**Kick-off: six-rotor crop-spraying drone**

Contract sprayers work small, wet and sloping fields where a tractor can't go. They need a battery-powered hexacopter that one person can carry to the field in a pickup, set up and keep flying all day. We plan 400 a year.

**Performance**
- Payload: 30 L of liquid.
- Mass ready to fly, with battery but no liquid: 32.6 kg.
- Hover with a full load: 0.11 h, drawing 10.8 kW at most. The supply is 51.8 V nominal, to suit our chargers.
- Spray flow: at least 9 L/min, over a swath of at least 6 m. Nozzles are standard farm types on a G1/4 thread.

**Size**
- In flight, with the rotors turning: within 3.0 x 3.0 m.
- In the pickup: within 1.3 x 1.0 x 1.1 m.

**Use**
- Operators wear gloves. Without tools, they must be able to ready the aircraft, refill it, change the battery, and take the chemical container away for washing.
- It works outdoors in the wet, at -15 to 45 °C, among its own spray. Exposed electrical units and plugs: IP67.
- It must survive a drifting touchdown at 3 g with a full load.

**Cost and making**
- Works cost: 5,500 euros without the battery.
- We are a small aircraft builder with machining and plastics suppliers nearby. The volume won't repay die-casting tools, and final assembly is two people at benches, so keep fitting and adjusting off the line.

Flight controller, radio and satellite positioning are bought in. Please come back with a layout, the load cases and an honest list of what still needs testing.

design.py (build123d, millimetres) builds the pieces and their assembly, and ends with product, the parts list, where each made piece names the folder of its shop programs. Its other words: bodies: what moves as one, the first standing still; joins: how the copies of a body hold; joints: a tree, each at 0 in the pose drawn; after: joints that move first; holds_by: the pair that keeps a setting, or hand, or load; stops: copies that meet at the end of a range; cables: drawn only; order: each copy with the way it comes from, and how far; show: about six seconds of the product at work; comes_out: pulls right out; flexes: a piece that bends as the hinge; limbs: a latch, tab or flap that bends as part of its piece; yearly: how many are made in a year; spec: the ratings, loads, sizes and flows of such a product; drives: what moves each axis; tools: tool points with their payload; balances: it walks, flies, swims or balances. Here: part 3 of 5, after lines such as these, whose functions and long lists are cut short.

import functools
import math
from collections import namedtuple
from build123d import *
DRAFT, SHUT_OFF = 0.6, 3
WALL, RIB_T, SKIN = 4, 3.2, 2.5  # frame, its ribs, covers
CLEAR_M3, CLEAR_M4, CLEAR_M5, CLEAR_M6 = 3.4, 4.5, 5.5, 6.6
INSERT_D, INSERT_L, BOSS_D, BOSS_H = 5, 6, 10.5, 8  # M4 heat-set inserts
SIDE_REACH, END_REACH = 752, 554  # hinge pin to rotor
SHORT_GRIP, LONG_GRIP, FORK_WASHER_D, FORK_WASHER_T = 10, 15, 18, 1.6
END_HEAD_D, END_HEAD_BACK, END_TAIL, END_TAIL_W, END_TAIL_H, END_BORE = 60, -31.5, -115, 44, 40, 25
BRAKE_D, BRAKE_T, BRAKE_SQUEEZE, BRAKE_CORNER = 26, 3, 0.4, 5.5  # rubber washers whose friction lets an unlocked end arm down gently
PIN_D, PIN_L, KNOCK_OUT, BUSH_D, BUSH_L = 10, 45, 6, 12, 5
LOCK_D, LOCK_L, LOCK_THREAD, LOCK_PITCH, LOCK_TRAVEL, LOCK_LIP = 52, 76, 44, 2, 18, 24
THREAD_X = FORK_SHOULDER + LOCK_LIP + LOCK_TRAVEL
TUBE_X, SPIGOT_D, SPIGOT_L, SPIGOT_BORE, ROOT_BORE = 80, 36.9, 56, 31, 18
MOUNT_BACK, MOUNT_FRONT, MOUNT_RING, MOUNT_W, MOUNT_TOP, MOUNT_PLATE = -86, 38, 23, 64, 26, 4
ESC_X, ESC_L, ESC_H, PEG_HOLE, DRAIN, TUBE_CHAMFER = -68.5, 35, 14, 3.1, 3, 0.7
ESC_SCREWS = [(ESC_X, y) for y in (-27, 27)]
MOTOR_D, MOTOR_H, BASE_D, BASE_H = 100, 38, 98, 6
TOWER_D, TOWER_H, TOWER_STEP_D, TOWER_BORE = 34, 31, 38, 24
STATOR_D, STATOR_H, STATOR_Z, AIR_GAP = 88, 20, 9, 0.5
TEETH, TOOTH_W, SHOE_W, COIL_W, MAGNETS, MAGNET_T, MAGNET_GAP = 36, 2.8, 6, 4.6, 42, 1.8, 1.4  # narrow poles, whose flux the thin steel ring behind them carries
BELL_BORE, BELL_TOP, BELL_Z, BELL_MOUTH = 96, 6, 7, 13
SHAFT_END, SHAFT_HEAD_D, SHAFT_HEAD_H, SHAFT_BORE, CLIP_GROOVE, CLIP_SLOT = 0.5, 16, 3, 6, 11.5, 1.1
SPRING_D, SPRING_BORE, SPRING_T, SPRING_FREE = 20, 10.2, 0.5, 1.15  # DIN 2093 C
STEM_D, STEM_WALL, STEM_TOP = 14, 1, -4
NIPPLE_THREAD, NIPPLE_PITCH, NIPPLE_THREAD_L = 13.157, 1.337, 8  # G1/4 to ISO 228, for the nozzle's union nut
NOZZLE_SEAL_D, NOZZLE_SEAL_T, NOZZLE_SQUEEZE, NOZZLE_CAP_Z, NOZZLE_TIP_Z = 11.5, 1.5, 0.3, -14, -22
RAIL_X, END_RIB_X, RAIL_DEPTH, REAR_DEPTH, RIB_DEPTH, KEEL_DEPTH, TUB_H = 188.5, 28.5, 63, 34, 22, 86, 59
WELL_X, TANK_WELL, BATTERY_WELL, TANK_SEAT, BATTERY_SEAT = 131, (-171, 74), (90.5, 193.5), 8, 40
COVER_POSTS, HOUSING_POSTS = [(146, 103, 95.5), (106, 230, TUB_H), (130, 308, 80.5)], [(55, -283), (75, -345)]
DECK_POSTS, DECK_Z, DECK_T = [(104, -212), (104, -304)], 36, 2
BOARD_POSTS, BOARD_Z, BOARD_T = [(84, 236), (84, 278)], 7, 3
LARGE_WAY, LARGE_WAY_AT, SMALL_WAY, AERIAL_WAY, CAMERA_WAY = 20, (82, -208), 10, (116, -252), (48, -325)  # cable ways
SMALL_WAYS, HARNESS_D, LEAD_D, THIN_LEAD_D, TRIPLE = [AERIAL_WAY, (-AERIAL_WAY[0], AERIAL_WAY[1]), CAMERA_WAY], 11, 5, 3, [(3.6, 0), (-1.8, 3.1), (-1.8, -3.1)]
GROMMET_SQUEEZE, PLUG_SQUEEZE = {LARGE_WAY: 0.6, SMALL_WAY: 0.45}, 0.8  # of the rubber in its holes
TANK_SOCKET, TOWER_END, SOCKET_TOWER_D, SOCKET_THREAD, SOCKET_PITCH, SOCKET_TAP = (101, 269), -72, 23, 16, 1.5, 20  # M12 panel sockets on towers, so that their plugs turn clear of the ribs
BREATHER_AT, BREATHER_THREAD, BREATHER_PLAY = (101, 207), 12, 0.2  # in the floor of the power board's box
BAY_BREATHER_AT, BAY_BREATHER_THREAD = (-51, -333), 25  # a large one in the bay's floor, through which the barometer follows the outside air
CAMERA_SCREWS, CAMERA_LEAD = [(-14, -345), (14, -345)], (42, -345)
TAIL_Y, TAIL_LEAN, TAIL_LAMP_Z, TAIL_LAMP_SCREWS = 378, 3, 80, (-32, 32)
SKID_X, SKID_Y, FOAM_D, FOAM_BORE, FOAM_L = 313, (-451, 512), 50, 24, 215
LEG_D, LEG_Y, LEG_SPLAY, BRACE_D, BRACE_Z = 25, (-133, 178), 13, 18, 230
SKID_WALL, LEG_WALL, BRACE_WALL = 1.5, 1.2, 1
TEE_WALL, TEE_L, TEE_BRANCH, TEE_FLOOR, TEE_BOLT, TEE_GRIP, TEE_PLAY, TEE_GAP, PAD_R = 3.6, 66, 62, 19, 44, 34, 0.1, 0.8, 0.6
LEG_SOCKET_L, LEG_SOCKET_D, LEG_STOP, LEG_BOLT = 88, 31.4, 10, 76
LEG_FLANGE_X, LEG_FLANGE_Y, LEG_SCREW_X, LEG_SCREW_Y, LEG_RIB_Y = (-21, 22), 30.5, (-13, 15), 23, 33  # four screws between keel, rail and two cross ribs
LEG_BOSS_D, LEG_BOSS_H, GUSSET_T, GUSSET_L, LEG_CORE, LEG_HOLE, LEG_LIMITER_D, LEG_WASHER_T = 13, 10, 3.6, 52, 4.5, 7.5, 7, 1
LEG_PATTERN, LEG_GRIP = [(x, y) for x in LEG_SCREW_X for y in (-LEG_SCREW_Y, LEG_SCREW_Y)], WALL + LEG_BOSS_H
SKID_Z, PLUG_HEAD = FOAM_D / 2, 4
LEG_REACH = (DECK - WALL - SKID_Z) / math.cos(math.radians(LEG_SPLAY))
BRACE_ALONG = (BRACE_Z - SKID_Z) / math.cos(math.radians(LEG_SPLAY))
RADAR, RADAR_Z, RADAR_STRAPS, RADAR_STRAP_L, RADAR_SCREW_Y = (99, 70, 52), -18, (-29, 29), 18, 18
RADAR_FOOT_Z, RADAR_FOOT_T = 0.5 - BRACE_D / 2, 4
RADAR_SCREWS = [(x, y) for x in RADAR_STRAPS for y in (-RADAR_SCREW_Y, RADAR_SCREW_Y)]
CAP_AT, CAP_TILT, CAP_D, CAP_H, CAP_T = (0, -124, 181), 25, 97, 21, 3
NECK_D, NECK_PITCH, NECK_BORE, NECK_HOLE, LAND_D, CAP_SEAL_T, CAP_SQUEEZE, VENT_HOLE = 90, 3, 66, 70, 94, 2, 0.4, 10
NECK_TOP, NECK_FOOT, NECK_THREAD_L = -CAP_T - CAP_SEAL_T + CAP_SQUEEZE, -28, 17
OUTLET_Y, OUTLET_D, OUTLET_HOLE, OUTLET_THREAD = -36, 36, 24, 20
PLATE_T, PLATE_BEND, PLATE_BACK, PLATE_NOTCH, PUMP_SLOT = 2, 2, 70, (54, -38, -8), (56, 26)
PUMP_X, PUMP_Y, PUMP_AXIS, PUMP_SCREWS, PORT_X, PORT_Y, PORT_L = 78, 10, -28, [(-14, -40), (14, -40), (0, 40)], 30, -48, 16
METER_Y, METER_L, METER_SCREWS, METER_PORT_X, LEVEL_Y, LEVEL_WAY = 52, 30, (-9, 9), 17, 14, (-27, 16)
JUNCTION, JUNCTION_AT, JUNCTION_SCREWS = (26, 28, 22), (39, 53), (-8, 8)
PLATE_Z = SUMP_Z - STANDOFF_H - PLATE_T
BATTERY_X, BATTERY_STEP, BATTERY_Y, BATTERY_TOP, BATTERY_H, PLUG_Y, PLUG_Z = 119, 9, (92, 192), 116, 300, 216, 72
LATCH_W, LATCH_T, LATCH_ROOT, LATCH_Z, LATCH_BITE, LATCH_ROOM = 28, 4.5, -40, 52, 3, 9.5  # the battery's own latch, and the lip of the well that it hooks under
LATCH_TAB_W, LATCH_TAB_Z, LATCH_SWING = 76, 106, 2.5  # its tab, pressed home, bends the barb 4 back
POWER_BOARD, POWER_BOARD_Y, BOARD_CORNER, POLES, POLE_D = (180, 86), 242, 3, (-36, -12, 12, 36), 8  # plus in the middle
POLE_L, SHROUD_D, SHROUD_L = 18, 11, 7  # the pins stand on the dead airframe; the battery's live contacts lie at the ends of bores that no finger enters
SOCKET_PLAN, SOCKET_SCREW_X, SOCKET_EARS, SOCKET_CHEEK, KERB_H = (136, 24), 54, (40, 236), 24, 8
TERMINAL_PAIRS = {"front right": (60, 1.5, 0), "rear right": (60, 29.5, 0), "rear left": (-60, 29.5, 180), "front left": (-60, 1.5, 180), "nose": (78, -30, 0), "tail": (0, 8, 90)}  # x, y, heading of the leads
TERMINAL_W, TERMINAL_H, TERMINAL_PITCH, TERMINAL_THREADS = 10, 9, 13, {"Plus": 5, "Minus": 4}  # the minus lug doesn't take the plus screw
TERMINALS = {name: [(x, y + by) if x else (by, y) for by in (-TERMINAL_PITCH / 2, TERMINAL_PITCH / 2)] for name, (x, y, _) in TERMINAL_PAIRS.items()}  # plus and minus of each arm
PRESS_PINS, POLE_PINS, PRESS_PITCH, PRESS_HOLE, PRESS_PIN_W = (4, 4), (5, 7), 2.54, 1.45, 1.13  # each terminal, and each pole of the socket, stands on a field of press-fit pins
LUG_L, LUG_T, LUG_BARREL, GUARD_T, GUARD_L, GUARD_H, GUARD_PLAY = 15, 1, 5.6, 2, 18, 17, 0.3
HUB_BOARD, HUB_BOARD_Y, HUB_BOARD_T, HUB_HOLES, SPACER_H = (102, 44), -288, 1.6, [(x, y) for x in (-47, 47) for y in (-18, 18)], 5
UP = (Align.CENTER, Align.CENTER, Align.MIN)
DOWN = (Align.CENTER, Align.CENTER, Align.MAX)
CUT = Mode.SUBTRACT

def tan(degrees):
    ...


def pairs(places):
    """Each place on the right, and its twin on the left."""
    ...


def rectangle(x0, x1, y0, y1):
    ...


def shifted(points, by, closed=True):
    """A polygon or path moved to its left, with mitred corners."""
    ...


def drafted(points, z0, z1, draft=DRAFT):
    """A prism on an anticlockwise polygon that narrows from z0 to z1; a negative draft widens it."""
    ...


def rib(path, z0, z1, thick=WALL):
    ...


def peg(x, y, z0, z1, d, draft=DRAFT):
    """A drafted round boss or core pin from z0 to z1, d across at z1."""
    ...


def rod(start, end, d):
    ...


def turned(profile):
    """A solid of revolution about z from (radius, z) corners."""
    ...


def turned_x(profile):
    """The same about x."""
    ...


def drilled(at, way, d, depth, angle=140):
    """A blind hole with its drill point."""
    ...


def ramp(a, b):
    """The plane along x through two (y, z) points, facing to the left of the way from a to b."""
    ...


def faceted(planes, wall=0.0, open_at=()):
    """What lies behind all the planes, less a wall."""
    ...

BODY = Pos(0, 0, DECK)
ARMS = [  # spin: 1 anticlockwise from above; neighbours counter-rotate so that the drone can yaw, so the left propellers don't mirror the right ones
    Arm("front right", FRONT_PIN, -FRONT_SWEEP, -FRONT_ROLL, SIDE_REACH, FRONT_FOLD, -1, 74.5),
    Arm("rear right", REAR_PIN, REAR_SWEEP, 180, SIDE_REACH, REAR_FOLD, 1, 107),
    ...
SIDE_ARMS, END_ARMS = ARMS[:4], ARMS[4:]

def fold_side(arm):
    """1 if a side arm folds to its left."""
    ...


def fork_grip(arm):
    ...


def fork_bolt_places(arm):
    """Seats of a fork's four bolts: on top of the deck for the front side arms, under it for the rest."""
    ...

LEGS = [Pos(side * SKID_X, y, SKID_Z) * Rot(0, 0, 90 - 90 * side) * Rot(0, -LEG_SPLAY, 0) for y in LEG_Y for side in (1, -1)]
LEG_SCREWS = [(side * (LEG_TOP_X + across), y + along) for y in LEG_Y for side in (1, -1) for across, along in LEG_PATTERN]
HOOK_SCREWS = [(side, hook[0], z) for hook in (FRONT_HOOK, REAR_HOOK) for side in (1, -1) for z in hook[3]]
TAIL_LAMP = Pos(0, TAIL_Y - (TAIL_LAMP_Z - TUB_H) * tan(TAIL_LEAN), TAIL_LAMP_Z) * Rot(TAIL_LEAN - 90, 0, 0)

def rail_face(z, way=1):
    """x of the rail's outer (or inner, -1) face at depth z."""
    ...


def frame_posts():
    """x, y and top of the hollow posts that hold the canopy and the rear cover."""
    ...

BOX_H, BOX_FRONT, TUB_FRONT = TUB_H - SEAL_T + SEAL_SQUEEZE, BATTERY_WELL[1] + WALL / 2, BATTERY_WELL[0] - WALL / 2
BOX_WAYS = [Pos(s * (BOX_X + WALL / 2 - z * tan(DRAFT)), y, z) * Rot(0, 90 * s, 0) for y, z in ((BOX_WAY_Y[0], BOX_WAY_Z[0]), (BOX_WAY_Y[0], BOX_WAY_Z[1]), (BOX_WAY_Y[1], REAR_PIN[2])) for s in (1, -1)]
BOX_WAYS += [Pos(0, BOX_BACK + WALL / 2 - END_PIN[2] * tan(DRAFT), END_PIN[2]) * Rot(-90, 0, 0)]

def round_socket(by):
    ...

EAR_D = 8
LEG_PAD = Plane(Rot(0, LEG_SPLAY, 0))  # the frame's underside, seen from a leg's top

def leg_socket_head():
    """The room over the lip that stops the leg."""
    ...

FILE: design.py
def make_leg_socket(moulded=False):
    """z up the leg from where its axis meets the frame. A gusset before and behind the leg leads its bending into a bar between two bosses."""
    bosses = [tuple(LEG_PAD.from_local_coords((x, y, -LEG_BOSS_H / 2)))[:2] for x, y in LEG_PATTERN]
    ends, r = [LEG_PAD.from_local_coords((x, 0, 0)).X for x in LEG_FLANGE_X], LEG_SOCKET_D / 2
    bars = [[(bosses[0][0], y), (bosses[-1][0], y)] for y in (-LEG_SCREW_Y, LEG_SCREW_Y)] + [[at, tuple(Vector(*at).normalized() * (r - 1))[:2]] for at in bosses]
    slope = faceted([ramp((LEG_FLANGE_Y - 1, -LEG_BOSS_H), (r - 1, -GUSSET_L)), ramp((1 - r, -GUSSET_L), (1 - LEG_FLANGE_Y, -LEG_BOSS_H))])
    with BuildPart() as socket:
        add(drafted(rectangle(*ends, -LEG_FLANGE_Y, LEG_FLANGE_Y), 6, -12, 1).split(LEG_PAD.offset(-WALL), Keep.TOP))
        add([peg(*at, 6, -20, LEG_BOSS_D).split(LEG_PAD.offset(-LEG_BOSS_H), Keep.TOP) for at in bosses])
        add([rib(path, 6, -20, 4.5).split(LEG_PAD.offset(0.5 - LEG_BOSS_H), Keep.TOP) for path in bars])
        add(rib([(0, 1 - LEG_FLANGE_Y), (0, LEG_FLANGE_Y - 1)], 6, -GUSSET_L, GUSSET_T + 0.6) & slope)
        add(peg(0, 0, 6, -LEG_SOCKET_L, LEG_SOCKET_D))
        split(bisect_by=LEG_PAD, keep=Keep.BOTTOM)
        add([peg(0, 0, -LEG_SOCKET_L, -LEG_STOP, LEG_D - 1.8), leg_socket_head()] + [peg(*at, -20, 7, LEG_CORE) for at in bosses], mode=CUT)
        if not moulded:
            add([drilled((0, 0, -LEG_SOCKET_L), (0, 0, 1), LEG_D, LEG_SOCKET_L - LEG_STOP, 118), peg(0, 0, -LEG_SOCKET_L, 0.5 - LEG_SOCKET_L, LEG_D, 45)], mode=CUT)
            add(rod((-20, 0, -LEG_BOLT), (20, 0, -LEG_BOLT), CLEAR_M4), mode=CUT)
            add([LEG_PAD.location * rod((x, y, 1), (x, y, -LEG_BOSS_H - 1), LEG_HOLE) for x, y in LEG_PATTERN], mode=CUT)
    return socket.part


def saddle(d, length):
    """Round over the front brace, and drafted down to the feet of the radar's strap."""
    return rod((-length / 2, 0, 0), (length / 2, 0, 0), d).split(Plane.XY, Keep.TOP) + drafted(rectangle(-length / 2, length / 2, -d / 2, d / 2), 0, RADAR_FOOT_Z, -3)


def strap_room(length=60):
    """The brace's room under the strap, but for a pip that locates in its hole."""
    return saddle(BRACE_D, length) - peg(0, 0, BRACE_D / 2, BRACE_D / 2 - 2.5, CLEAR_M4 - 0.3, 1)


def make_radar_strap():
    foot = rectangle(-RADAR_STRAP_L / 2, RADAR_STRAP_L / 2, -RADAR_SCREW_Y - 6, RADAR_SCREW_Y + 6)
    with BuildPart() as part:
        add([saddle(BRACE_D + 7, 60), drafted(rectangle(-30, 30, -40, 40), RADAR_FOOT_Z, RADAR_FOOT_Z + RADAR_FOOT_T)])
        add(drafted(foot, RADAR_FOOT_Z, BRACE_D, 1), mode=Mode.INTERSECT)
        add(strap_room(), mode=CUT)
        with GridLocations(0, 2 * RADAR_SCREW_Y, 1, 2):
            Hole(CLEAR_M4 / 2)
    return part.part


# ---------------------------------------------------------------- standard parts
def screw(d, length, head):
    """A screw with a hexagon socket; head: its (radius, z) corners."""
    top = head[-1][1]
    with BuildPart() as part:
        add(turned([(0, -length), (d / 2, -length), (d / 2, 0), *head, (0, top)]))
        with BuildSketch(Plane.XY.offset(top)):
            RegularPolygon(0.3 * d, 6, major_radius=False)
        extrude(amount=-0.55 * top, mode=CUT)
    return part.part


def cap_screw(d, length):
    r = {3: 2.75, 4: 3.5}[d]
    return screw(d, length, [(r, 0), (r, 0.9 * d), (r - 0.1 * d, d)])


def button_screw(d, length):
    return screw(d, length, [(0.95 * d, 0), (0.95 * d, 0.08 * d), (0.8 * d, 0.3 * d), (0.4 * d, 0.55 * d)])


def nut(d, flats, height, collar=0):
    with BuildPart() as part:
        with BuildSketch():
            RegularPolygon(flats / 2, 6, major_radius=False)
        extrude(amount=height)
        Cylinder(0.46 * flats, height + collar, align=UP)
        Hole(d / 2)
    return part.part


def dowel(d, length):
    return turned([(0, 0), (0.4 * d, 0), (d / 2, 0.1 * d), (d / 2, length - 0.1 * d), (0.4 * d, length), (0, length)])


def make_flange_bolt(length):  # DIN 6921 M6
    with BuildPart() as bolt:
        add(turned([(0, -length), (2.3, -length), (3, 1 - length), (3, 0), (7.1, 0), (7.1, 1.1), (5, 2), (0, 2)]))
        with BuildSketch():
            RegularPolygon(5, 6, major_radius=False)
        extrude(amount=6.6)
    return bolt.part


def bushing(d, bore, length):
    """A sleeve with a lead-in at each end."""
    return turned([(bore / 2, 0), (d / 2 - 0.3, 0), (d / 2, 0.3), (d / 2, length - 0.3), (d / 2 - 0.3, length), (bore / 2, length)])


def make_disc_spring():
    """Drawn free; the hub plate presses it down to its fitted height."""
    return turned([(SPRING_D / 2, 0), (SPRING_D / 2, SPRING_T), (SPRING_BORE / 2, SPRING_FREE), (SPRING_BORE / 2, SPRING_FREE - SPRING_T)])


def make_friction_washer():
    return turned([(PIN_D / 2 + 0.1, 0), (BRAKE_D / 2, 0), (BRAKE_D / 2, BRAKE_T - 0.8), (BRAKE_D / 2 - 0.8, BRAKE_T), (PIN_D / 2 + 0.1, BRAKE_T)])


def make_circlip():  # DIN 471 12 x 1
    with BuildPart() as clip:
        with BuildSketch():
            with Locations((0, 0.36)):
                Circle(CLIP_GROOVE / 2 + 1.44)
            with Locations((-3.4, -6.5), (3.4, -6.5)):
                Circle(1.7)
            Circle(CLIP_GROOVE / 2, mode=CUT)
            Rectangle(3.3, 12, align=(Align.CENTER, Align.MAX), mode=CUT)
        extrude(amount=1)
    return clip.part


def make_skid_plug():
    bore = LEG_D / 2 - SKID_WALL
    ribs = [corner for z in (-4, -9) for corner in ((bore - 1.2, z), (bore + 0.3, z), (bore + 0.3, z - 0.8), (bore - 1.2, z - 0.8))]
    return turned([(0, PLUG_HEAD), (LEG_D / 2, PLUG_HEAD), (LEG_D / 2, 0), (bore - 1.2, 0), *ribs, (bore - 1.2, -13), (bore - 2.4, -13), (bore - 2.4, PLUG_HEAD - 1.6), (0, PLUG_HEAD - 1.6)])


def make_stem_plug():
    r = STEM_D / 2 - STEM_WALL
    return turned([(r - 0.8, 0), (r, 0), (r, -3.7), (r - 0.8, -4.5), (0, -4.5), (0, -3.7), (r - 0.8, -3.7)])


def make_grommet(hole, cable, places=((0, 0),)):
    """Origin on top of the deck."""
    r = hole / 2 + GROMMET_SQUEEZE[hole]
    with BuildPart() as grommet:
        add(turned([(0, 2), (r + 1.6, 2), (r + 1.6, 0), (r, 0), (r, -WALL), (r + 0.35, -WALL), (r - 1.2, -WALL - 3), (0, -WALL - 3)]))
        with Locations(*places):
            Hole(cable / 2)
    return grommet.part


def make_fork_plug():
    r = END_BORE / 2 + PLUG_SQUEEZE
    return turned([(HARNESS_D / 2, -2), (r + 2, -2), (r + 2, 0), (r, 0), (r, 7), (r - 1, 8), (HARNESS_D / 2, 8)])


def make_breather(d=BREATHER_THREAD, flats=16, side_hole=2):
    """Origin on its seat, z outward; its membrane lies between the bore and the side holes of its cap."""
    r, way_z, top = flats / 2, 3.4 + side_hole / 2, 5 + side_hole
    with BuildPart() as breather:
        add(turned([(0, -10), (d / 2, -10), (d / 2, 0), (r - 0.5, 0), (r - 0.5, top - 1), (r - 1.5, top), (0, top)]))
        with BuildSketch():
            RegularPolygon(r, 6, major_radius=False)
        extrude(amount=2.5)
        add([rod((0, 0, -10), (0, 0, 2.8), d - 5), rod((-r, 0, way_z), (r, 0, way_z), side_hole)], mode=CUT)
    return breather.part

def press_pins(counts):
    """A field of square pins under z = 0, 1.6 across the corners, which bite into the plating."""
    return [at * Solid.make_box(PRESS_PIN_W, PRESS_PIN_W, BOARD_T + 0.5, Plane((-PRESS_PIN_W / 2, -PRESS_PIN_W / 2, -BOARD_T - 0.5))) for at in GridLocations(PRESS_PITCH, PRESS_PITCH, *counts).local_locations]


def make_terminal(d):
    with BuildPart() as terminal:
        Box(TERMINAL_W, TERMINAL_W, TERMINAL_H, align=UP)
        add(rod((0, 0, TERMINAL_H), (0, 0, 0.5), d), mode=CUT)
        add(press_pins(PRESS_PINS))
    return terminal.part


def make_lug(d):  # DIN 46234, 6 mm2; the lead leaves along +x
    with BuildPart() as lug:
        with BuildSketch():
            Circle(d)
            Rectangle(LUG_L - 4, LUG_BARREL - 1, align=(Align.MIN, Align.CENTER))
            Circle(d / 2 + 0.15, mode=CUT)
        extrude(amount=LUG_T)
        with BuildSketch(Plane.YZ.offset(LUG_L)):
            with Locations((0, LUG_BARREL / 2 + 0.1)):
                Circle(LUG_BARREL / 2)
                Circle(LUG_BARREL / 2 - LUG_T, mode=CUT)
        extrude(amount=-6)
    return lug.part


PLUG_SEAT, PLUG_L = -4.5, 55


def make_tank_socket():  # M12 to IEC 61076-2-101, from the seat of its flange; no contacts
    return turned([(0, -15), (SOCKET_THREAD / 2, -15), (SOCKET_THREAD / 2, 0), (10, 0), (10, 4), (6, 4), (6, -5), (4.2, -5), (4.2, 3.5), (0, 3.5)])


def make_tank_plug():  # the same, from the end of its ring; no pins
    return turned([(4.35, 0), (6, 0), (6, 8.5), (10, 8.5), (10, 14), (9.5, 14), (9.5, PLUG_L - 10), (8.7, PLUG_L - 10), (8.7, PLUG_L), (0, PLUG_L), (0, 9), (4.35, 9)])


# ---------------------------------------------------------------- bought units
def casing(w, length, h, r=4):
    with BuildPart() as part:
        with BuildSketch():
            RectangleRounded(w, length, r)
        extrude(amount=h)
        chamfer(part.edges().group_by(Axis.Z)[-1], 1.2)
    return part.part


def make_stator():
    with BuildPart() as stator:
        with BuildSketch(Plane.XY.offset(STATOR_Z)):
            Circle(30)
            Circle(26, mode=CUT)
            Circle(TOWER_D / 2 + 2.5)
            with PolarLocations(23, 6):
                Rectangle(9, 3)
            with PolarLocations(36, TEETH):
                Rectangle(16, TOOTH_W)
            with PolarLocations(43.5, TEETH):
                Rectangle(4, SHOE_W)
            Circle(STATOR_D / 2, mode=Mode.INTERSECT)
            Circle(TOWER_D / 2, mode=CUT)
        extrude(amount=STATOR_H)
        with Locations((0, 0, STATOR_Z + STATOR_H / 2)):
            with PolarLocations(35.7, TEETH):
                Box(9.5, COIL_W, STATOR_H + 3)  # coils
    return stator.part


def make_magnet_ring():
    inner, outer = STATOR_D / 2 + AIR_GAP, BELL_BORE / 2 - 0.02
    with BuildPart() as magnets:
        with BuildSketch(Plane.XY.offset(STATOR_Z)):
            Circle(outer)
            Circle(inner, mode=CUT)
            with PolarLocations(inner, MAGNETS):
                Rectangle(2 * MAGNET_T, MAGNET_GAP, mode=CUT)
        extrude(amount=MOTOR_H - BELL_TOP - STATOR_Z)
    return magnets.part


def make_speed_controller():
    with BuildPart() as controller:
        add(casing(ESC_L, MOUNT_W, ESC_H, 3))
        add([rod((0, y, 0), (0, y, 9), 4) for _, y in ESC_SCREWS], mode=CUT)
    return controller.part


def make_nozzle_body():
    """z from the end of the nipple. A union nut draws it onto its seal without turning it; the anti-drip valve points to +x."""
    with BuildPart() as body:
        add(turned([(0, NOZZLE_TIP_Z), (8, NOZZLE_TIP_Z), (8, NOZZLE_CAP_Z), (8.5, NOZZLE_CAP_Z), (8.5, 0), (0, 0)]))
        add(turned_x([(0, 0), (5, 0), (5, 14), (9, 14), (9, 26), (7.5, 28), (0, 28)]).translate((0, 0, NOZZLE_CAP_Z + 5.5)))
        with BuildSketch(Plane.XY.offset(-3)):
            RegularPolygon(10, 6, major_radius=False)
        extrude(amount=NIPPLE_THREAD_L + 3)
        Cylinder(NIPPLE_THREAD / 2, NIPPLE_THREAD_L, align=UP, mode=CUT)
        Cylinder(NOZZLE_SEAL_D / 2, NOZZLE_SEAL_T - NOZZLE_SQUEEZE, align=DOWN, mode=CUT)
        Hole(2.5)
    return body.part


def make_nozzle_cap():
    with BuildPart() as cap:
        Cylinder(11.5, 14, align=DOWN)
        with Locations((0, 0, -9)):
            Box(37, 7, 8)
        chamfer(cap.edges().filter_by(Axis.Y).filter_by(lambda e: abs(e.center().X) > 18), 2.5)
        with Locations((0, 0, -14)):
            Cylinder(7, 5, align=DOWN)
        Cylinder(8, 8, align=DOWN, mode=CUT)
        Hole(4)
    return cap.part


def make_aerial():
    return turned([(0, -12), (3, -12), (3, 0), (9, 0), (9, 6), (7, 9), (7, 56), (10, 62), (10, 108), (8, 112), (0, 112)])


def make_link_aerial():
    return turned([(0, -12), (3, -12), (3, 0), (6, 0), (6, 8), (4.5, 10), (4, 50), (0, 50)])


def make_camera():
    """A camera between two lamps; origin under the nose housing."""
    with BuildPart() as camera:
        with Locations((0, 8, 0)):
            Box(96, 40, 20, align=DOWN)
        add([rod((x, -26, -13), (x, 20, -13), 25.5) for x in (-35, 0, 35)])
        add([rod((x, -26, -13), (x, -24, -13), d) for x, d in ((-35, 19), (0, 12), (35, 19))], mode=CUT)
        add([rod((x, 0, 0), (x, 0, -9), 4) for x, _ in CAMERA_SCREWS], mode=CUT)
    return camera.part


def make_radar():
    w, length, h = RADAR
    with BuildPart() as radar:
        add(casing(w, length, h, 6).rotate(Axis.X, 180).translate((0, 0, RADAR_Z)))
        with Locations((0, 0, RADAR_Z)):
            Box(w + 12, length - 10, 14, align=DOWN)
            with Locations(*[(x, 0) for x in RADAR_STRAPS]):
                Box(RADAR_STRAP_L, 48, -RADAR_Z - BRACE_D / 2, align=UP)
        add([rod((x, y, -BRACE_D / 2), (x, y, RADAR_Z), 4) for x, y in RADAR_SCREWS], mode=CUT)
    return radar.part


def make_tail_lamp():
    with BuildPart() as lamp:
        add([casing(74, 16, 2, 3), casing(50, 16, 5, 3)])
        with Locations(*[(x, 0) for x in TAIL_LAMP_SCREWS]):
            Hole(CLEAR_M3 / 2)
    return lamp.part


BATTERY_MID, BATTERY_L = sum(BATTERY_Y) / 2, BATTERY_Y[1] - BATTERY_Y[0]
GRIP_Y, GRIP_SINK, GRIP_X, GRIP_ROOM, GRIP_WALL = 150, 40, 106, (111, 165), 1.5
LATCH_Y = BATTERY_Y[0] + LATCH_BITE + 0.5


def make_battery_latch():
    """A sprung tongue of the battery's case; its barb hooks under the lip of the well, and a thumb on its tab frees it."""
    back, tab, barb = LATCH_Y + LATCH_T, BATTERY_TOP + 4, BATTERY_Y[0]
    with BuildPart() as latch:
        with BuildSketch(Plane.YZ):
            Polygon((back, LATCH_ROOT), (back, tab), (LATCH_Y, tab), (LATCH_Y, LATCH_Z), (barb, LATCH_Z), (barb, LATCH_Z - 2), (LATCH_Y, LATCH_Z - 11), (LATCH_Y, LATCH_ROOT), align=None)
        extrude(amount=LATCH_W / 2, both=True)
        add(drafted(rectangle(-LATCH_TAB_W / 2, LATCH_TAB_W / 2, LATCH_Y, back), LATCH_TAB_Z, tab, 0))
    return latch.part


def make_battery():
    mouth, room = SHROUD_D / 2 + 0.2, LATCH_Y + LATCH_T + LATCH_ROOM
    contact = turned([(0, 0), (mouth + 0.8, 0), (mouth, 0.8), (mouth, SHROUD_L), (POLE_D / 2 + 0.8, SHROUD_L), (POLE_D / 2, SHROUD_L + 1), (POLE_D / 2, POLE_L + 2), (0, POLE_L + 2)])
    with BuildPart() as battery:
        add(casing(2 * BATTERY_X, BATTERY_L, BATTERY_TOP - BATTERY_SEAT, 8).translate((0, BATTERY_MID, BATTERY_SEAT)))
        add(casing(2 * (BATTERY_X - BATTERY_STEP), BATTERY_L, BATTERY_H - 70, 8).translate((0, BATTERY_MID, BATTERY_TOP - BATTERY_H)))
        chamfer(battery.edges().group_by(Axis.Z)[0], 4)  # leads it into the well
        add(casing(108, 50, 26).translate((0, PLUG_Y - 9, PLUG_Z)))  # head with the contacts
        add([contact.translate((x, PLUG_Y, PLUG_Z)) for x in POLES], mode=CUT)
        add(drafted(rectangle(-GRIP_X, GRIP_X, *GRIP_ROOM), BATTERY_TOP, BATTERY_TOP - GRIP_SINK, 0), mode=CUT)  # takes the handle's tray
        for w, back, foot in ((LATCH_W, LATCH_Y, BATTERY_TOP - BATTERY_H), (LATCH_W, room, LATCH_ROOT), (LATCH_TAB_W, room, LATCH_TAB_Z - 2)):  # groove for the well's lip, and room for the latch and its tab
            add(drafted(rectangle(-w / 2 - 2, w / 2 + 2, BATTERY_Y[0], back), BATTERY_TOP, foot, 0), mode=CUT)
    return battery.part


def make_battery_handle():
    """A bar across a tray, with room for a gloved hand before and under it."""
    tray, floor = rectangle(-GRIP_X, GRIP_X, *GRIP_ROOM), BATTERY_TOP - GRIP_SINK
    with BuildPart() as handle:
        add(drafted(tray, BATTERY_TOP, floor, 0))
        add(drafted(shifted(tray, GRIP_WALL), BATTERY_TOP, floor + GRIP_WALL, 0), mode=CUT)
        with Locations((0, GRIP_Y, floor)):
            with GridLocations(2 * GRIP_X - 28, 0, 2, 1):
                Box(28, 30, GRIP_SINK + 2, align=UP)
        with Locations((0, GRIP_Y, BATTERY_TOP + 1)):
            Box(2 * GRIP_X - 30, 20, 7, align=DOWN)
    return handle.part


SOCKET_FOOT = BOARD_Z + BOARD_T
SOCKET_TAPS = [(p, 7.5) for p in pairs([(SOCKET_SCREW_X, PLUG_Y, SOCKET_FOOT)])] + [(p, -7.5) for p in pairs([(*SOCKET_EARS, TUB_H)])]


def make_battery_socket():
    """Two floating pins a pole, each on an insulating collar; its shoulder carries the seal, and the cover is screwed to its ears."""
    top, (ear_x, ear_y) = PLUG_Z - 1, SOCKET_EARS  # the battery rests on the frame, not on this
    pin = turned([(0, -1), (SHROUD_D / 2, -1), (SHROUD_D / 2, SHROUD_L - 1), (POLE_D / 2, SHROUD_L - 1), (POLE_D / 2, POLE_L - 2), (POLE_D / 2 - 1.5, POLE_L), (0, POLE_L)])
    with BuildPart() as socket:
        add(casing(*SOCKET_PLAN, top - SOCKET_FOOT).translate((0, PLUG_Y, SOCKET_FOOT)))
        add([drafted(round_socket(5), BOX_H - 3, BOX_H, 0), drafted(rectangle(-ear_x - 7, ear_x + 7, PLUG_Y, ear_y + 7), BOX_H - 6, BOX_H, 0)])
        add([rod((x, y, BOX_H), (x, y, TUB_H), EAR_D) for x, y in pairs([SOCKET_EARS])] + [each.translate((x, PLUG_Y, SOCKET_FOOT)) for x in POLES for each in press_pins(POLE_PINS)])
        add([drafted(rectangle(x - 6, x + 6, PLUG_Y - 10, PLUG_Y + 11.5), top - 2, top + SOCKET_CHEEK, 4) for x in (-61, 61)])  # cheeks lead the battery's head in
        add([pin.translate((x, PLUG_Y, PLUG_Z)) for x in POLES])
        add([rod(start, Vector(start) + Vector(0, 0, depth), 4) for start, depth in SOCKET_TAPS], mode=CUT)
    return socket.part


def make_flight_controller():
    with BuildPart() as controller:
        add(casing(72, 46, 18))
        with Locations((0, 0, 18)):
            with GridLocations(19, 24, 2, 2):
                Box(16, 5, 4, align=DOWN, mode=CUT)  # sockets
    return controller.part


def make_radio():
    with BuildPart() as radio:
        add(casing(48, 66, 20))
        with Locations((0, 6, 20)):
            Cylinder(16, 5, align=DOWN, mode=CUT)  # fan
            Cylinder(6, 5, align=DOWN)
            with PolarLocations(10, 7):
                Box(10, 1.2, 5, align=DOWN, rotation=(0, 0, 30))
    return radio.part


PUMP_W, PUMP_L, PUMP_H = 50, 120, 54


def make_pump_housing():
    """Diaphragm head toward -y and motor toward +y, hanging from its foot; on each side an elbow, whose barb points back."""
    with BuildPart() as pump:
        Box(38, 96, 10, align=DOWN)
        add(rod((0, PUMP_L / 2, PUMP_AXIS), (0, -10, PUMP_AXIS), 46))
        with Locations((0, -35, 0)):
            Box(PUMP_W, 50, PUMP_H, align=DOWN)
        with Locations((0, PORT_Y - 4, PUMP_AXIS)):
            Box(2 * PORT_X + 8, 8, 9)
        add([rod((x, PORT_Y, PUMP_AXIS), (x, PORT_Y + PORT_L, PUMP_AXIS), 6.8) for x in (-PORT_X, PORT_X)])
        add([rod((0, 54, PUMP_AXIS), (0, -30, PUMP_AXIS), 28), rod((0, PUMP_L / 2, PUMP_AXIS), (0, 0, PUMP_AXIS), 6.1)], mode=CUT)
        add([rod((x, y, 0), (x, y, -9), 4) for x, y in PUMP_SCREWS], mode=CUT)
    return pump.part


def make_pump_rotor():
    with BuildPart() as rotor:
        add([rod((0, PUMP_L / 2, 0), (0, -30, 0), 6), rod((0, 48, 0), (0, 4, 0), 27.8), rod((2, -14, 0), (2, -24, 0), 19)])  # shaft, magnets, eccentric
    return rotor.part


STRAINER_D = 36


def make_strainer():
    """A union nut draws it up without turning it; over the bowl, which screws off, sits the knob of its valve."""
    r, z = STRAINER_D / 2, PUMP_AXIS - PLATE_T
    with BuildPart() as strainer:
        add(turned([(0, 11), (OUTLET_THREAD / 2, 11), (OUTLET_THREAD / 2, 0), (13, 0), (13, -15), (r, -15), (r, -37), (r - 2, -37), (r - 2, -46), (r - 5, -50), (0, -50)]))
        with BuildSketch(Plane.XY.offset(-4)):
            RegularPolygon(15, 6, major_radius=False)
        extrude(amount=-9)
        add([rod((0, 0, z), (0, r + PORT_L, z), 10.2), rod((0, 0, -22), (0, -r - 7, -22), 12)])
        add([rod((0, 0, 11), (0, 0, -44), 14), rod((0, 0, z), (0, r + PORT_L, z), 8.2)], mode=CUT)
    return strainer.part


def make_flow_meter():
    """Its inlet and its two outlets point forward."""
    ports, tip = ((0, 10.2, 8.2), (-METER_PORT_X, 6.8, 5.2), (METER_PORT_X, 6.8, 5.2)), -METER_L / 2 - PORT_L
    with BuildPart() as meter:
        Box(44, METER_L, 38, align=DOWN)
        add([rod((x, 0, PUMP_AXIS), (x, tip, PUMP_AXIS), d) for x, d, _ in ports])
        add([rod((x, 0, PUMP_AXIS), (x, tip, PUMP_AXIS), bore) for x, _, bore in ports] + [rod((-METER_PORT_X - 3, 0, PUMP_AXIS), (METER_PORT_X + 3, 0, PUMP_AXIS), 6)], mode=CUT)
        add([rod((x, 0, 0), (x, 0, -9), 4) for x in METER_SCREWS], mode=CUT)
    return meter.part


def make_junction():
    with BuildPart() as junction:
        add(casing(*JUNCTION).rotate(Axis.X, 180))
        add([rod((0, y, 0), (0, y, -9), 4) for y in JUNCTION_SCREWS], mode=CUT)
    return junction.part


COUPLING_PORT, COUPLING_H = -46, 66


def make_hose_coupling():
    with BuildPart() as coupling:
        add([rod((0, 0, 0), (0, 0, -COUPLING_H), 18), rod((0, -20, COUPLING_PORT), (0, 20, COUPLING_PORT), 14)])
        add([rod((0, 0, COUPLING_PORT), (0, 0, -COUPLING_H), 6), rod((0, -20, COUPLING_PORT), (0, 20, COUPLING_PORT), 6), rod((0, 0, 0), (0, 0, -15), 5)], mode=CUT)
    return coupling.part


def make_cap_vent():
    """Breather valve, with the strap and tab that pull it out."""
    with BuildPart() as vent:
        add(turned([(1, -CAP_T - 3), (VENT_HOLE / 2, -CAP_T - 3), (VENT_HOLE / 2 + 0.6, -CAP_T), (VENT_HOLE / 2, -CAP_T), (VENT_HOLE / 2, 0), (15, 0), (15, 3), (13, 4), (1, 4)]))
        with Locations((-33, 0, 0)):
            Box(42, 13, 2.5, align=UP)
        with Locations((-45, 0, 0)):
            Box(18, 22, 7, align=UP)
    return vent.part


# ---------------------------------------------------------------- places of the smaller pieces
FLIP, ALONG_X = Rot(180, 0, 0), Rot(0, 90, 0)
SIDES, PUMP_NAMES = (1, -1), ("right pump", "left pump")
SKID_TEES = [leg * Plane((0, 0, 0), x_dir=(0, 1, 0), z_dir=(1, 0, 0)).location for leg in LEGS]
BRACE_TEES = [leg * Plane((0, 0, BRACE_ALONG), x_dir=(0, 0, 1), z_dir=(0, -1, 0)).location for leg in LEGS]
SKIDS = [Plane((s * SKID_X, 0, SKID_Z), x_dir=(s, 0, tan(LEG_SPLAY)), z_dir=(0, 1, 0)).location for s in SIDES]
SKID_ENDS = [Pos(s * SKID_X, y, SKID_Z) * Rot(-90 * math.copysign(1, y), 0, 0) for y in SKID_Y for s in SIDES]
LEG_SOCKET_GRIP = LEG_SOCKET_D + 2 * (LEG_SOCKET_L - LEG_BOLT + 3.5) * tan(DRAFT)
# head and grip of each cross bolt of the landing gear
GEAR_BOLTS = [(tee_at * Rot(0, 0, angle) * Pos(along, 0, TEE_GRIP / 2), TEE_GRIP) for tees, angle in ((SKID_TEES, 90), (BRACE_TEES, 90 - LEG_SPLAY)) for along in (0, TEE_BOLT) for tee_at in tees]
GEAR_BOLTS += [(leg * Pos(LEG_SOCKET_GRIP / 2, 0, LEG_REACH - LEG_BOLT) * ALONG_X, LEG_SOCKET_GRIP) for leg in LEGS]
RADAR_AT = Pos(0, LEG_Y[0], BRACE_Z)
HOOK_BOLTS = [(BODY * Pos(s * (RAIL_X + 6), y, z) * Rot(0, 90 * s, 0), RAIL_X + 6 - rail_face(z, -1) + 0.04) for s, y, z in HOOK_SCREWS]
LEG_BOLTS = [(BODY * Pos(x, y, LEG_WASHER_T), LEG_GRIP + 2 * LEG_WASHER_T) for x, y in LEG_SCREWS]
LAMP_BOLTS = [(BODY * TAIL_LAMP * Pos(x, 0, 2), 2 + SKIN) for x in TAIL_LAMP_SCREWS]
DECK_TOP = BODY * Pos(0, 0, DECK_Z + DECK_T)
HUB_BOLTS = [(DECK_TOP * Pos(x, HUB_BOARD_Y + y, SPACER_H + HUB_BOARD_T), DECK_T + SPACER_H + HUB_BOARD_T) for x, y in HUB_HOLES]
PLATE_AT = BODY * Pos(0, 0, PLATE_Z)
TANK_SOCKETS = [BODY * Pos(x, y, TOWER_END) * FLIP for x, y in pairs([TANK_SOCKET])]
BOARD_TOP = BODY * Pos(0, POWER_BOARD_Y, SOCKET_FOOT)
TERMINAL_PLACES = {pole: [BOARD_TOP * Pos(*pair[k]) * Rot(0, 0, TERMINAL_PAIRS[name][2]) for name, pair in TERMINALS.items()] for k, pole in enumerate(TERMINAL_THREADS)}
# mouth of each insert, and how thick the piece is that its screw holds
INSERTS = [(BODY * Pos(x, y, z) * FLIP, SKIN) for x, y, z in frame_posts()] + [(BODY * Pos(x, y, -WALL - BOSS_H) * FLIP, SKIN) for x, y in pairs(HOUSING_POSTS)]
INSERTS += [(BODY * Pos(x, y, z), t) for posts, z, t in ((DECK_POSTS, DECK_Z, DECK_T), (BOARD_POSTS, BOARD_Z, BOARD_T)) for x, y in pairs(posts)]
FORK_SEATS = {grip: [at for arm in ARMS if fork_grip(arm) == grip for at in fork_bolt_places(arm)] for grip in (SHORT_GRIP, LONG_GRIP)}
HARNESS_WAYS = [Pos(*LARGE_WAY_AT), BOX_WAYS[0], *BOX_WAYS[2:]]
TRIPLE_WAYS = [Pos(*pairs([LARGE_WAY_AT])[1]) * Rot(0, 0, 180), BOX_WAYS[1] * Rot(0, 0, 180)]
MODULES = {"Flight controller": (0, -233), "Radio": (77, -258), "Power module": (-76, -236), "Satellite receiver": (-76, -280)}


def hook_places(hook):
    return [BODY * Pos(0, hook[0], 0) * Rot(0, 0, turn) * Rot(90, 0, 0) for turn in (0, 180)]


def nuts_of(bolts):
    return [head * Pos(0, 0, -grip) * FLIP for head, grip in bolts]


# ---------------------------------------------------------------- the product
def copies(name, first=0, count=1):
    """Names of count copies, from the one after the first-th."""
    return [f"{name}-{first + k + 1}" for k in range(count)]


def of_arm(i, *names):
    """The copies on arm i; (name, n) where an arm has n of them."""
    return [c for name in names for c in (copies(name, i) if isinstance(name, str) else copies(name[0], i * name[1], name[1]))]


def both_poles(name):
    return [c for pole in TERMINAL_THREADS for c in copies(f"{pole} {name}", 0, len(ARMS))]


def fork_of(i):
    return f"Side fork-{i + 1}" if i < 4 else f"End fork-{i - 3}"


def fork_fixings(i):
    """The bolts of arm i, and the sleeves in the frame that they pass."""
    grip = fork_grip(ARMS[i])
    first = 4 * sum(fork_grip(arm) == grip for arm in ARMS[:i])
    return [copies(name, first, 4) for name in (("Fork bolt", "Long limiter") if grip == LONG_GRIP else ("Short fork bolt", "Short limiter"))]


def tube_of(i):
    return ("Front right tube-1", "Rear tube-1", "Rear tube-2", "Front left tube-1", "End tube-1", "End tube-2")[i]


def lens_of(i):
    return f"Green lens-{i + 1}" if i < 5 else "Clear lens-1"


def blades_of(i):
    same = sum(arm.spin == ARMS[i].spin for arm in ARMS[:i])
    return copies("Blade CCW" if ARMS[i].spin > 0 else "Blade CW", 2 * same, 2)


def spot(place, *at):
    return [round(v, 3) for v in (place * Pos(*at)).position]


def way(place, *along):
    return [round(v, 6) for v in ((place * Pos(*along)).position - place.position).normalized()]


def made(folder, material, finish, **more):
    return {"folder": folder, "material": material, "finish": finish, **more}


def bought(name, finish, grams, material="plastic", **more):
    return {"bought": name, "finish": finish, "material": material, "grams": grams, **more}


def thread(d, pitch, start, end, male=False):
    return {"male": male, "d": d, "pitch": pitch, "from": list(start), "to": list(end)}


def tapped_m4(places, depth):
    return [thread(4, 0.7, p, Vector(p) + Vector(0, 0, depth)) for p in places]


NYLON, ALLOY, STAINLESS = "PA6-GF30", "aluminium 6061-T6", "stainless steel 304"
BLACK, GREY, RED, PAINTED, ANODISED = "#1d1d1f plastic", "#2e2f31 plastic", "#ee1515 plastic", "#242426 paint", "#242426 anodised"
MOTOR = f"brushless outrunner motor kit 8820, {TEETH}N{MAGNETS}P, 110 KV, 14S, sensorless: wound stator of 0.2 mm laminations and magnet ring, N42SH"
PUMP = "brushless motor 52 V 60 W with driver, on a diaphragm pump head of 5 L/min and 4.8 bar"
BATTERY = "lithium battery 14S 51.8 V 28 Ah, 25 C, with handle, latch, recessed touch-proof contacts, protection circuit and thermistor"
NOZZLE = "anti-drip nozzle with G1/4 union nut, flat seal, bayonet cap and ceramic fan tip 110-025"
TANK_PLUGS = [("Pump", 4, "250 V, 4 A"), ("Signal", 8, "30 V, 2 A")]


def carbon_tube(reach):
    length = reach + MOUNT_FRONT - TUBE_X
    return bought(f"roll-wrapped carbon fibre tube 40 x 37 x {length}, cut and drilled", "#161617 paint", round(0.28 * length), "carbon fibre")


PIECES = {
    "Frame": made("frame", NYLON, GREY, threads=[thread(SOCKET_THREAD, SOCKET_PITCH, (x, y, TOWER_END), (x, y, TOWER_END + SOCKET_TAP)) for x, y in pairs([TANK_SOCKET])]),
    "Canopy": made("canopy", "ASA", RED),
    "Canopy seal": made("canopy_seal", "foam", "black rubber"),  # closed-cell EPDM
    "Nose housing": made("nose_housing", NYLON, BLACK),
    "Rear cover": made("rear_cover", "ASA", RED),
    "Box seal": made("box_seal", "foam", "black rubber"),  # closed-cell EPDM
    "Wing cover": made("wing_cover", "aluminium 5052-H32", "#38393b anodised"),
    "Front hook": made("front_hook", "TPU", BLACK),  # 64 Shore D; the tube bends the lips aside, which the hooks are not drawn to do
    "Rear hook": made("rear_hook", "TPU", BLACK),
    "Electronics deck": made("electronics_deck", "phenolic laminate", BLACK),
    "Power board": made("power_board", "FR4", "green"),
    "Terminal guard": made("terminal_guard", "PC V0", BLACK),
    "Signal hub": made("signal_hub", "FR4", "green"),
    "Tank": made("tank", "HDPE", "#d6d6d6 plastic"),
    "Filler neck": made("filler_neck", "HDPE", "#d6d6d6 plastic", threads=[thread(NECK_D, NECK_PITCH, (0, 0, NECK_TOP), (0, 0, NECK_TOP - NECK_THREAD_L), True)]),
    "Filler cap": made("filler_cap", "PP", GREY, threads=[thread(NECK_D, NECK_PITCH, (0, 0, -CAP_H), (0, 0, -CAP_T))]),
    "Cap seal": made("cap_seal", "rubber EPDM", "black rubber"),
    "Standoff": made("standoff", "HDPE", "white plastic"),
    "Outlet": made("outlet", "HDPE", "white plastic"),
    "Pump plate": made("pump_plate", "aluminium 5052-H32", "#d0d2d4 anodised"),
    "Side fork": made("side_fork", ALLOY, ANODISED),
    "End fork": made("end_fork", ALLOY, ANODISED),
    "Arm root": made("arm_root", ALLOY, ANODISED, threads=[thread(LOCK_THREAD, LOCK_PITCH, (THREAD_X, 0, 0), (TUBE_X, 0, 0), True)]),
    "Lock sleeve": made("lock_sleeve", ALLOY, ANODISED, threads=[thread(LOCK_THREAD, LOCK_PITCH, (0, 0, LOCK_L), (0, 0, LOCK_LIP))]),
    "Motor mount": made("motor_mount", "aluminium 6063-T6", ANODISED),
    "Motor base": made("motor_base", ALLOY, ANODISED),
    "Motor bell": made("motor_bell", ALLOY, "#38393b anodised"),
    "Motor shaft": made("motor_shaft", "stainless steel 420", "stainless steel"),
    "Green lens": made("lamp_lens", "PC", "#5fae45 plastic"),
    "Clear lens": made("lamp_lens", "PC", "clear"),
    "Propeller hub": made("propeller_hub", ALLOY, ANODISED),
    "Hub plate": made("hub_plate", ALLOY, ANODISED),
    "Blade CCW": made("blade_ccw", NYLON, GREY),
    "Blade CW": made("blade_cw", NYLON, GREY),
    "Bar clamp top": made("bar_clamp_top", NYLON, GREY),
    "Bar clamp base": made("bar_clamp_base", NYLON, GREY),
    "Stem": made("stem", STAINLESS, PAINTED),
    "Hose barb": made("hose_barb", STAINLESS, PAINTED),
    "Bar socket": made("bar_socket", STAINLESS, PAINTED),
    "Spray bar": made("spray_bar", STAINLESS, PAINTED),
    "Nozzle nipple": made("nozzle_nipple", STAINLESS, PAINTED, threads=[thread(NIPPLE_THREAD, NIPPLE_PITCH, (0, 0, 0), (0, 0, NIPPLE_THREAD_L), True)]),
    "Leg": made("leg", ALLOY, ANODISED),
    "Skid": made("skid", ALLOY, ANODISED),
    "Brace": made("brace", ALLOY, ANODISED),
    "Skid sleeve": made("skid_sleeve", "foam", "black rubber"),
    "Skid tee": made("skid_tee", NYLON, BLACK),
    "Brace tee head half": made("brace_tee_head", NYLON, BLACK),
    "Brace tee nut half": made("brace_tee_nut", NYLON, BLACK),
    "Leg socket": made("leg_socket", NYLON, BLACK),
    "Radar strap": made("radar_strap", NYLON, BLACK),
    "Front right tube": carbon_tube(SIDE_REACH),
    "Front left tube": carbon_tube(SIDE_REACH),
    "Rear tube": carbon_tube(SIDE_REACH),
    "End tube": carbon_tube(END_REACH),
    "Stator": bought(MOTOR, "copper", 560, "electrical steel and copper"),
    "Magnet ring": bought(MOTOR, "zinc steel", 165, "steel and NdFeB"),
    "Speed controller": bought("potted sensorless speed controller 14S 80 A, 120 A peak, with 12 V lamp output, 10 AWG leads and three 4 mm phase plugs", "#38393b paint", 110, "aluminium", threads=tapped_m4([(0, y, 0) for _, y in ESC_SCREWS], 9)),
    "Arm lamp": bought("LED navigation lamp module 12 V 1 W", "white plastic", 6),
    "Nozzle body": bought(NOZZLE, BLACK, 18, "PP-GF30", threads=[thread(NIPPLE_THREAD, NIPPLE_PITCH, (0, 0, 0), (0, 0, NIPPLE_THREAD_L))]),
    "Nozzle seal": bought(NOZZLE, "black rubber", 0.2, "rubber FKM"),
    "Nozzle cap": bought(NOZZLE, RED, 6, "acetal (POM)"),
    "Nozzle tip": bought(NOZZLE, RED, 2, "ceramic"),
    "Aerial": bought("helical RTK aerial with M6 stud", BLACK, 35, threads=[thread(6, 1, (0, 0, 0), (0, 0, -12), True)]),
    "Link aerial": bought("stub aerial 2.4 and 5.8 GHz with M6 stud", BLACK, 9, threads=[thread(6, 1, (0, 0, 0), (0, 0, -12), True)]),
    "Camera": bought("sealed FPV camera 12 V 8 W with two lamps", GREY, 110, threads=tapped_m4([(x, 0, 0) for x, _ in CAMERA_SCREWS], -9)),
    "Terrain radar": bought("sealed terrain radar 24 GHz, 12 V 2 W", BLACK, 220, threads=tapped_m4([(x, y, -BRACE_D / 2) for x, y in RADAR_SCREWS], -9)),
    "Tail lamp": bought("sealed LED status lamp 5 V 1 W", "#9c0d0d plastic", 12),
    "Battery": bought(BATTERY, "#e4e4e4 plastic", 8472),
    "Battery latch": bought(BATTERY, "#e4e4e4 plastic", 28, "PC"),
    "Battery handle": bought(BATTERY, "#46474a plastic", 100),
    "Battery socket": bought("potted anti-spark battery socket 100 V 480 A, 700 A for 10 s, with four floating 8 mm pins, for press-fit board mounting", BLACK, 240,
                             threads=[each for start, depth in SOCKET_TAPS for each in tapped_m4([start], depth)]),
    **{f"{pole} terminal": bought(f"press-fit power terminal M{d}, 16 pins, 160 A", "tin", 7, "brass, tinned", threads=[thread(d, {4: 0.7, 5: 0.8}[d], (0, 0, TERMINAL_H), (0, 0, 0.5))]) for pole, d in TERMINAL_THREADS.items()},
    **{f"{pole} lug": bought(f"bare crimp ring terminal 6 mm2, M{d}, DIN 46234", "tin", 1.5, "copper, tinned") for pole, d in TERMINAL_THREADS.items()},
    "Breather": bought("pressure-equalising vent M12 x 1.5 with oil-repellent ePTFE membrane and O-ring, IP67, 1 L/min at 70 mbar", BLACK, 2, "PA6", threads=[thread(BREATHER_THREAD, 1.5, (0, 0, 0), (0, 0, -10), True)]),
    "Breather nut": bought("lock nut M12 x 1.5, 17 across flats", BLACK, 0.8, "PA6", threads=[thread(BREATHER_THREAD, 1.5, (0, 0, 0), (0, 0, 4))]),
    "Bay breather": bought("high-flow pressure-equalising vent M25 x 1.5 with oil-repellent ePTFE membrane and O-ring, IP67, 30 L/min at 70 mbar", BLACK, 9, "PA6", threads=[thread(BAY_BREATHER_THREAD, 1.5, (0, 0, 0), (0, 0, -10), True)]),
    "Bay breather nut": bought("lock nut M25 x 1.5, 32 across flats", BLACK, 2.7, "PA6", threads=[thread(BAY_BREATHER_THREAD, 1.5, (0, 0, 0), (0, 0, 6))]),
    "Flight controller": bought("agricultural flight controller 5 V 3 W with inertial sensors and barometer, on its damping pad", "#3a3d42 paint", 90, "aluminium"),
    "Radio": bought("fan-cooled radio and video link 12 V 6 W, for two aerials", BLACK, 75),
    "Power module": bought("potted power module 14S to 12 V 5 A", BLACK, 50),
    "Satellite receiver": bought("RTK satellite receiver with compass 5 V 1 W, for two aerials", BLACK, 40),
    "Pump housing": bought(PUMP, BLACK, 300, threads=tapped_m4([(x, y, 0) for x, y in PUMP_SCREWS], -9)),
    "Pump rotor": bought(PUMP, "zinc steel", 90, "steel"),
    "Strainer": bought("line strainer 50 mesh with shut-off valve, screw-off bowl, sealed M20 x 1.5 union and a barb for hose 12 x 9", BLACK, 55, "PP", threads=[thread(OUTLET_THREAD, 1.5, (0, 0, 0), (0, 0, 11), True)]),
    "Flow meter": bought("two-channel flow meter 5 V, 12 L/min", BLACK, 60, threads=tapped_m4([(x, 0, 0) for x in METER_SCREWS], -9)),
    "Level sensor": bought("capacitive level sensor 5 V, self-adhesive", BLACK, 12),
    "Junction box": bought("potted cable splitter 250 V 4 A, one cable to four", BLACK, 18, threads=tapped_m4([(0, y, 0) for y in JUNCTION_SCREWS], -9)),
    "Hose coupling": bought("self-sealing quick coupling with two 8 mm push-in outlets", BLACK, 22, "acetal (POM)", threads=[thread(5, 0.8, (0, 0, 0), (0, 0, -15))]),
    "Cap vent": bought("tank breather valve with pull strap", BLACK, 6, "rubber EPDM"),
    "Bumper": bought("self-adhesive rubber bumper 14 x 8", "black rubber", 1.5, "rubber EPDM"),
    "Skid plug": bought("ribbed tube end plug for tube dia. 25 x 1-2.5", BLACK, 2.9, "polyethylene", flexible=True),
    **{name: bought(f"split rubber grommet for a hole of {hole} in a panel of 4, sealing on {leads}", "black rubber", grams, "rubber EPDM") for name, hole, leads, grams in (
        ("Harness grommet", LARGE_WAY, "one cable of 11", 3), ("Triple grommet", LARGE_WAY, "three cables of 5", 3), ("Small grommet", SMALL_WAY, "one cable of 3", 1))},
    "Fork plug": bought("split rubber plug for a bore of 25, sealing on one cable of 11", "black rubber", 5, "rubber EPDM"),
    "Foam tape": bought("self-adhesive closed-cell EPDM foam tape 8 x 3", "black rubber", 0.2, "foam"),
    "Stem plug": bought("cup plug 12, stainless, DIN 443", "stainless steel", 1.6, STAINLESS),
    "Lock ring": {"bought": "ORING 36x2", "material": "rubber NBR", "finish": "black rubber"},  # fitted with silicone grease, as is the sleeve's thread
    **{f"{use} socket": bought(f"sealed M12 panel socket with {pins} A-coded contacts and M16 x 1.5 mounting thread, {rating}", "nickel", 21, "brass, nickel plated",
                               threads=[thread(SOCKET_THREAD, SOCKET_PITCH, (0, 0, -15), (0, 0, 0), True), thread(12, 1, (0, 0, -5), (0, 0, 4))]) for use, pins, rating in TANK_PLUGS},
    **{f"{use} plug": bought(f"sealed straight M12 cable plug with {pins} A-coded pins, {rating}", BLACK, 23, "PA6", threads=[thread(12, 1, (0, 0, 0), (0, 0, 8.5), True)]) for use, pins, rating in TANK_PLUGS},
    "Bearing outer ring": {"bought": "BEARING 6001"},
    "Bearing inner ring": {"bought": "BEARING 6001"},
    "Shim": bought("shim ring 12 x 18 x 1, stainless, DIN 988", "stainless steel", 1.1, STAINLESS),
    "Circlip": bought("shaft circlip DIN 471 12 x 1, groove 11.5 x 1.1", "stainless steel", 0.5, "stainless spring steel", flexible=True),
    "Hinge pin": bought("hardened dowel pin 10 m6 x 45, stainless C1, ISO 8734", "stainless steel", 27.7, "stainless steel 420, hardened"),
    "Tube dowel": {"bought": "ISO2338 5x40", "finish": "stainless steel"},
    "Hinge bush": bought("PTFE-lined plain bush 10 x 12 x 5", "bronze", 1.3, "bronze"),
    "Friction washer": bought("friction washer 10.2 x 26 x 3, 60 Shore A", "black rubber", 1.6, "rubber NBR"),
    "Blade washer": bought("PTFE washer 10.2 x 22 x 1", "black plastic", 0.7, "PTFE"),

    "Thrust washer": bought("shim ring 10.2 x 22 x 1, stainless", "stainless steel", 2.3, STAINLESS),
    "Disc spring": bought("disc spring DIN 2093 C, 20 x 10.2 x 0.5, stainless, 230 N", "stainless steel", 0.9, "stainless spring steel", flexible=True),
    "Blade sleeve": bought("ground spacer sleeve 5.3 x 10 x 16, stainless", "stainless steel", 7.1, STAINLESS),
    "Blade bolt": {"bought": "ISO7380 M5x25", "material": "stainless steel A2", "finish": "blackened steel"},  # with thread lock, tightened to 4 N m on its sleeve
    **{name: bought(f"hex flange bolt M6 x {grip + 10}, class 8.8, zinc flake, DIN 6921, thread lock", "blackened steel", grams, "steel, class 8.8", threads=[thread(6, 1, (0, 0, -2), (0, 0, -grip - 10), True)])
       for name, grip, grams in (("Fork bolt", LONG_GRIP, 10), ("Short fork bolt", SHORT_GRIP, 9))},
    **{name: bought(f"compression limiter 6.4 x 10 x {grip}, stainless", "stainless steel", round(0.36 * grip, 1), STAINLESS) for name, grip in (("Long limiter", LONG_GRIP), ("Short limiter", SHORT_GRIP))},
    "Leg limiter": bought(f"compression limiter 5.3 x {LEG_LIMITER_D} x {LEG_GRIP}, stainless", "stainless steel", 1.8, STAINLESS),
    "Fork washer": bought("large washer ISO 7093 M6, 6.4 x 18 x 1.6, stainless", "blackened steel", 2.8, STAINLESS),
    "Wing screw": {"bought": "TAPPING 2.9x13", "material": "stainless steel A2", "finish": "blackened steel"},
    "Spacer": bought("nylon spacer sleeve 3.2 x 6 x 5", "white plastic", 0.1, "PA6"),
    "Insert": {"bought": "INSERT M4x6"},
    **{name: {"bought": size, "material": "stainless steel A2", "finish": "stainless steel"} for name, size in {
        "Insert screw": "ISO4762 M4x8", "Motor screw, thread lock": "ISO4762 M4x10", "Hub screw, thread lock": "ISO4762 M4x12", "Controller screw, thread lock": "ISO4762 M4x10",
        "Clamp screw, thread lock": "ISO4762 M4x16", "Peg screw, thread lock": "ISO7380 M3x6", "Strap screw": "TAPPING 2.9x13", "Gear bolt": "ISO4762 M4x40", "Gear nut": "ISO10511 M4",
        "Hook screw": "ISO7380 M4x14", "Hook nut": "ISO10511 M4", "Leg screw": "ISO7380 M5x25", "Leg washer": "ISO7089 M5", "Leg nut": "ISO7040 M5", "Coupling screw": "ISO7380 M5x16",
        "Radar screw": "ISO4762 M4x12", "Camera screw": "ISO4762 M4x8", "Socket screw": "ISO4762 M4x8", "Plus screw": "ISO7380 M5x8", "Minus screw": "ISO7380 M4x8",
        "Pump screw": "ISO4762 M4x8", "Plate screw": "ISO4762 M4x12", "Aerial nut": "ISO7040 M6", "Board screw": "ISO4762 M3x14", "Board nut": "ISO10511 M3",
        "Lamp screw": "ISO7380 M3x10", "Lamp nut": "ISO10511 M3"}.items()},  # every machine screw without a lock nut has a locking patch
}
MOTOR_SCREW, HUB_SCREW, ESC_SCREW, CLAMP_SCREW, PEG_SCREW = (f"{name} screw, thread lock" for name in ("Motor", "Hub", "Controller", "Clamp", "Peg"))
GROMMETS = {f"{name} grommet-{k + 1}": at for name, ways in (("Harness", HARNESS_WAYS), ("Triple", TRIPLE_WAYS), ("Small", [Pos(*p) for p in SMALL_WAYS])) for k, at in enumerate(ways)}
NOZZLE_PIECES = "Nozzle body", "Nozzle seal", "Nozzle cap", "Nozzle tip"
T_BAR = ["Bar clamp top", "Bar clamp base", ("Strap screw", 4), "Stem", "Stem plug", "Hose barb", "Bar socket", "Spray bar", *((name, 2) for name in ("Nozzle nipple", *NOZZLE_PIECES))]


def arm_bodies(i, arm):
    fixed = of_arm(i, "Arm root", ("Hinge bush", 2), "Lock ring", "Tube dowel", "Motor mount", (CLAMP_SCREW, 2), PEG_SCREW, "Speed controller", (ESC_SCREW, 2), "Arm lamp",
                   "Motor base", (MOTOR_SCREW, 4), "Stator", ("Bearing outer ring", 2), *(T_BAR if arm in SIDE_ARMS else []))
    fixed += of_arm(i - len(SIDE_ARMS), ("Friction washer", 2)) if arm in END_ARMS else []
    turning = of_arm(i, "Motor bell", "Motor shaft", "Magnet ring", ("Bearing inner ring", 2), "Shim", "Circlip", "Propeller hub", (HUB_SCREW, 4), "Hub plate",
                     *((name, 2) for name in ("Blade bolt", "Blade sleeve", "Blade washer", "Thrust washer", "Disc spring")))
    return {f"{arm.name} arm": fixed + [tube_of(i), lens_of(i)], f"{arm.name} sleeve": of_arm(i, "Lock sleeve"), f"{arm.name} propeller": turning,
            **{f"{arm.name} blade {k + 1}": [blade] for k, blade in enumerate(blades_of(i))}}


def arm_joins(i, arm):
    root, pin, dowel_pin, mount, lamp, base, stator, bell, shaft, magnets = of_arm(
        i, "Arm root", "Hinge pin", "Tube dowel", "Motor mount", "Arm lamp", "Motor base", "Stator", "Motor bell", "Motor shaft", "Magnet ring")
    joins = [[pin, fork_of(i), "press"], [tube_of(i), root, "glue"], [dowel_pin, root, "press"], [mount, tube_of(i), "clamp"], [lens_of(i), tube_of(i), "glue"],
             [lamp, lens_of(i), "glue"], [stator, base, "glue"], [magnets, bell, "glue"], [shaft, bell, "press"]]
    joins += [[c, seat, how] for name, seat, how in (("Hinge bush", root, "press"), ("Bearing outer ring", base, "press"), ("Bearing inner ring", shaft, "glue")) for c in of_arm(i, (name, 2))]
    joins += [[limiter, "Frame-1", "press"] for limiter in fork_fixings(i)[1]]
    if arm in SIDE_ARMS:
        top, clamp, stem, socket, bar = of_arm(i, "Bar clamp top", "Bar clamp base", "Stem", "Bar socket", "Spray bar")
        joins += [[top, tube_of(i), "clamp"], [clamp, tube_of(i), "clamp"], [stem, clamp, "glue"], [socket, bar, "weld"]]
        joins += [[c, stem, "weld"] for c in of_arm(i, "Bar socket", "Hose barb", "Stem plug")]
        joins += [[nipple, bar, "weld"] for nipple in of_arm(i, ("Nozzle nipple", 2))]
    else:
        joins += [[f"Fork plug-{i - 3}", fork_of(i), "press"]]
    return joins


UNLOCKED = 360 * LOCK_TRAVEL // LOCK_PITCH


def stowed(arm):
    """The lock let go, and both blades laid back along the arm, a little to its outer side."""
    outward = 20 * fold_side(arm) if arm in SIDE_ARMS else 0
    turn = (arm.heading + 90 + outward - arm.phase + 180) % 360 - 180
    return {f"{arm.name} lock": UNLOCKED, f"{arm.name} rotor": turn, f"{arm.name} pivot 1": 90, f"{arm.name} pivot 2": -90}
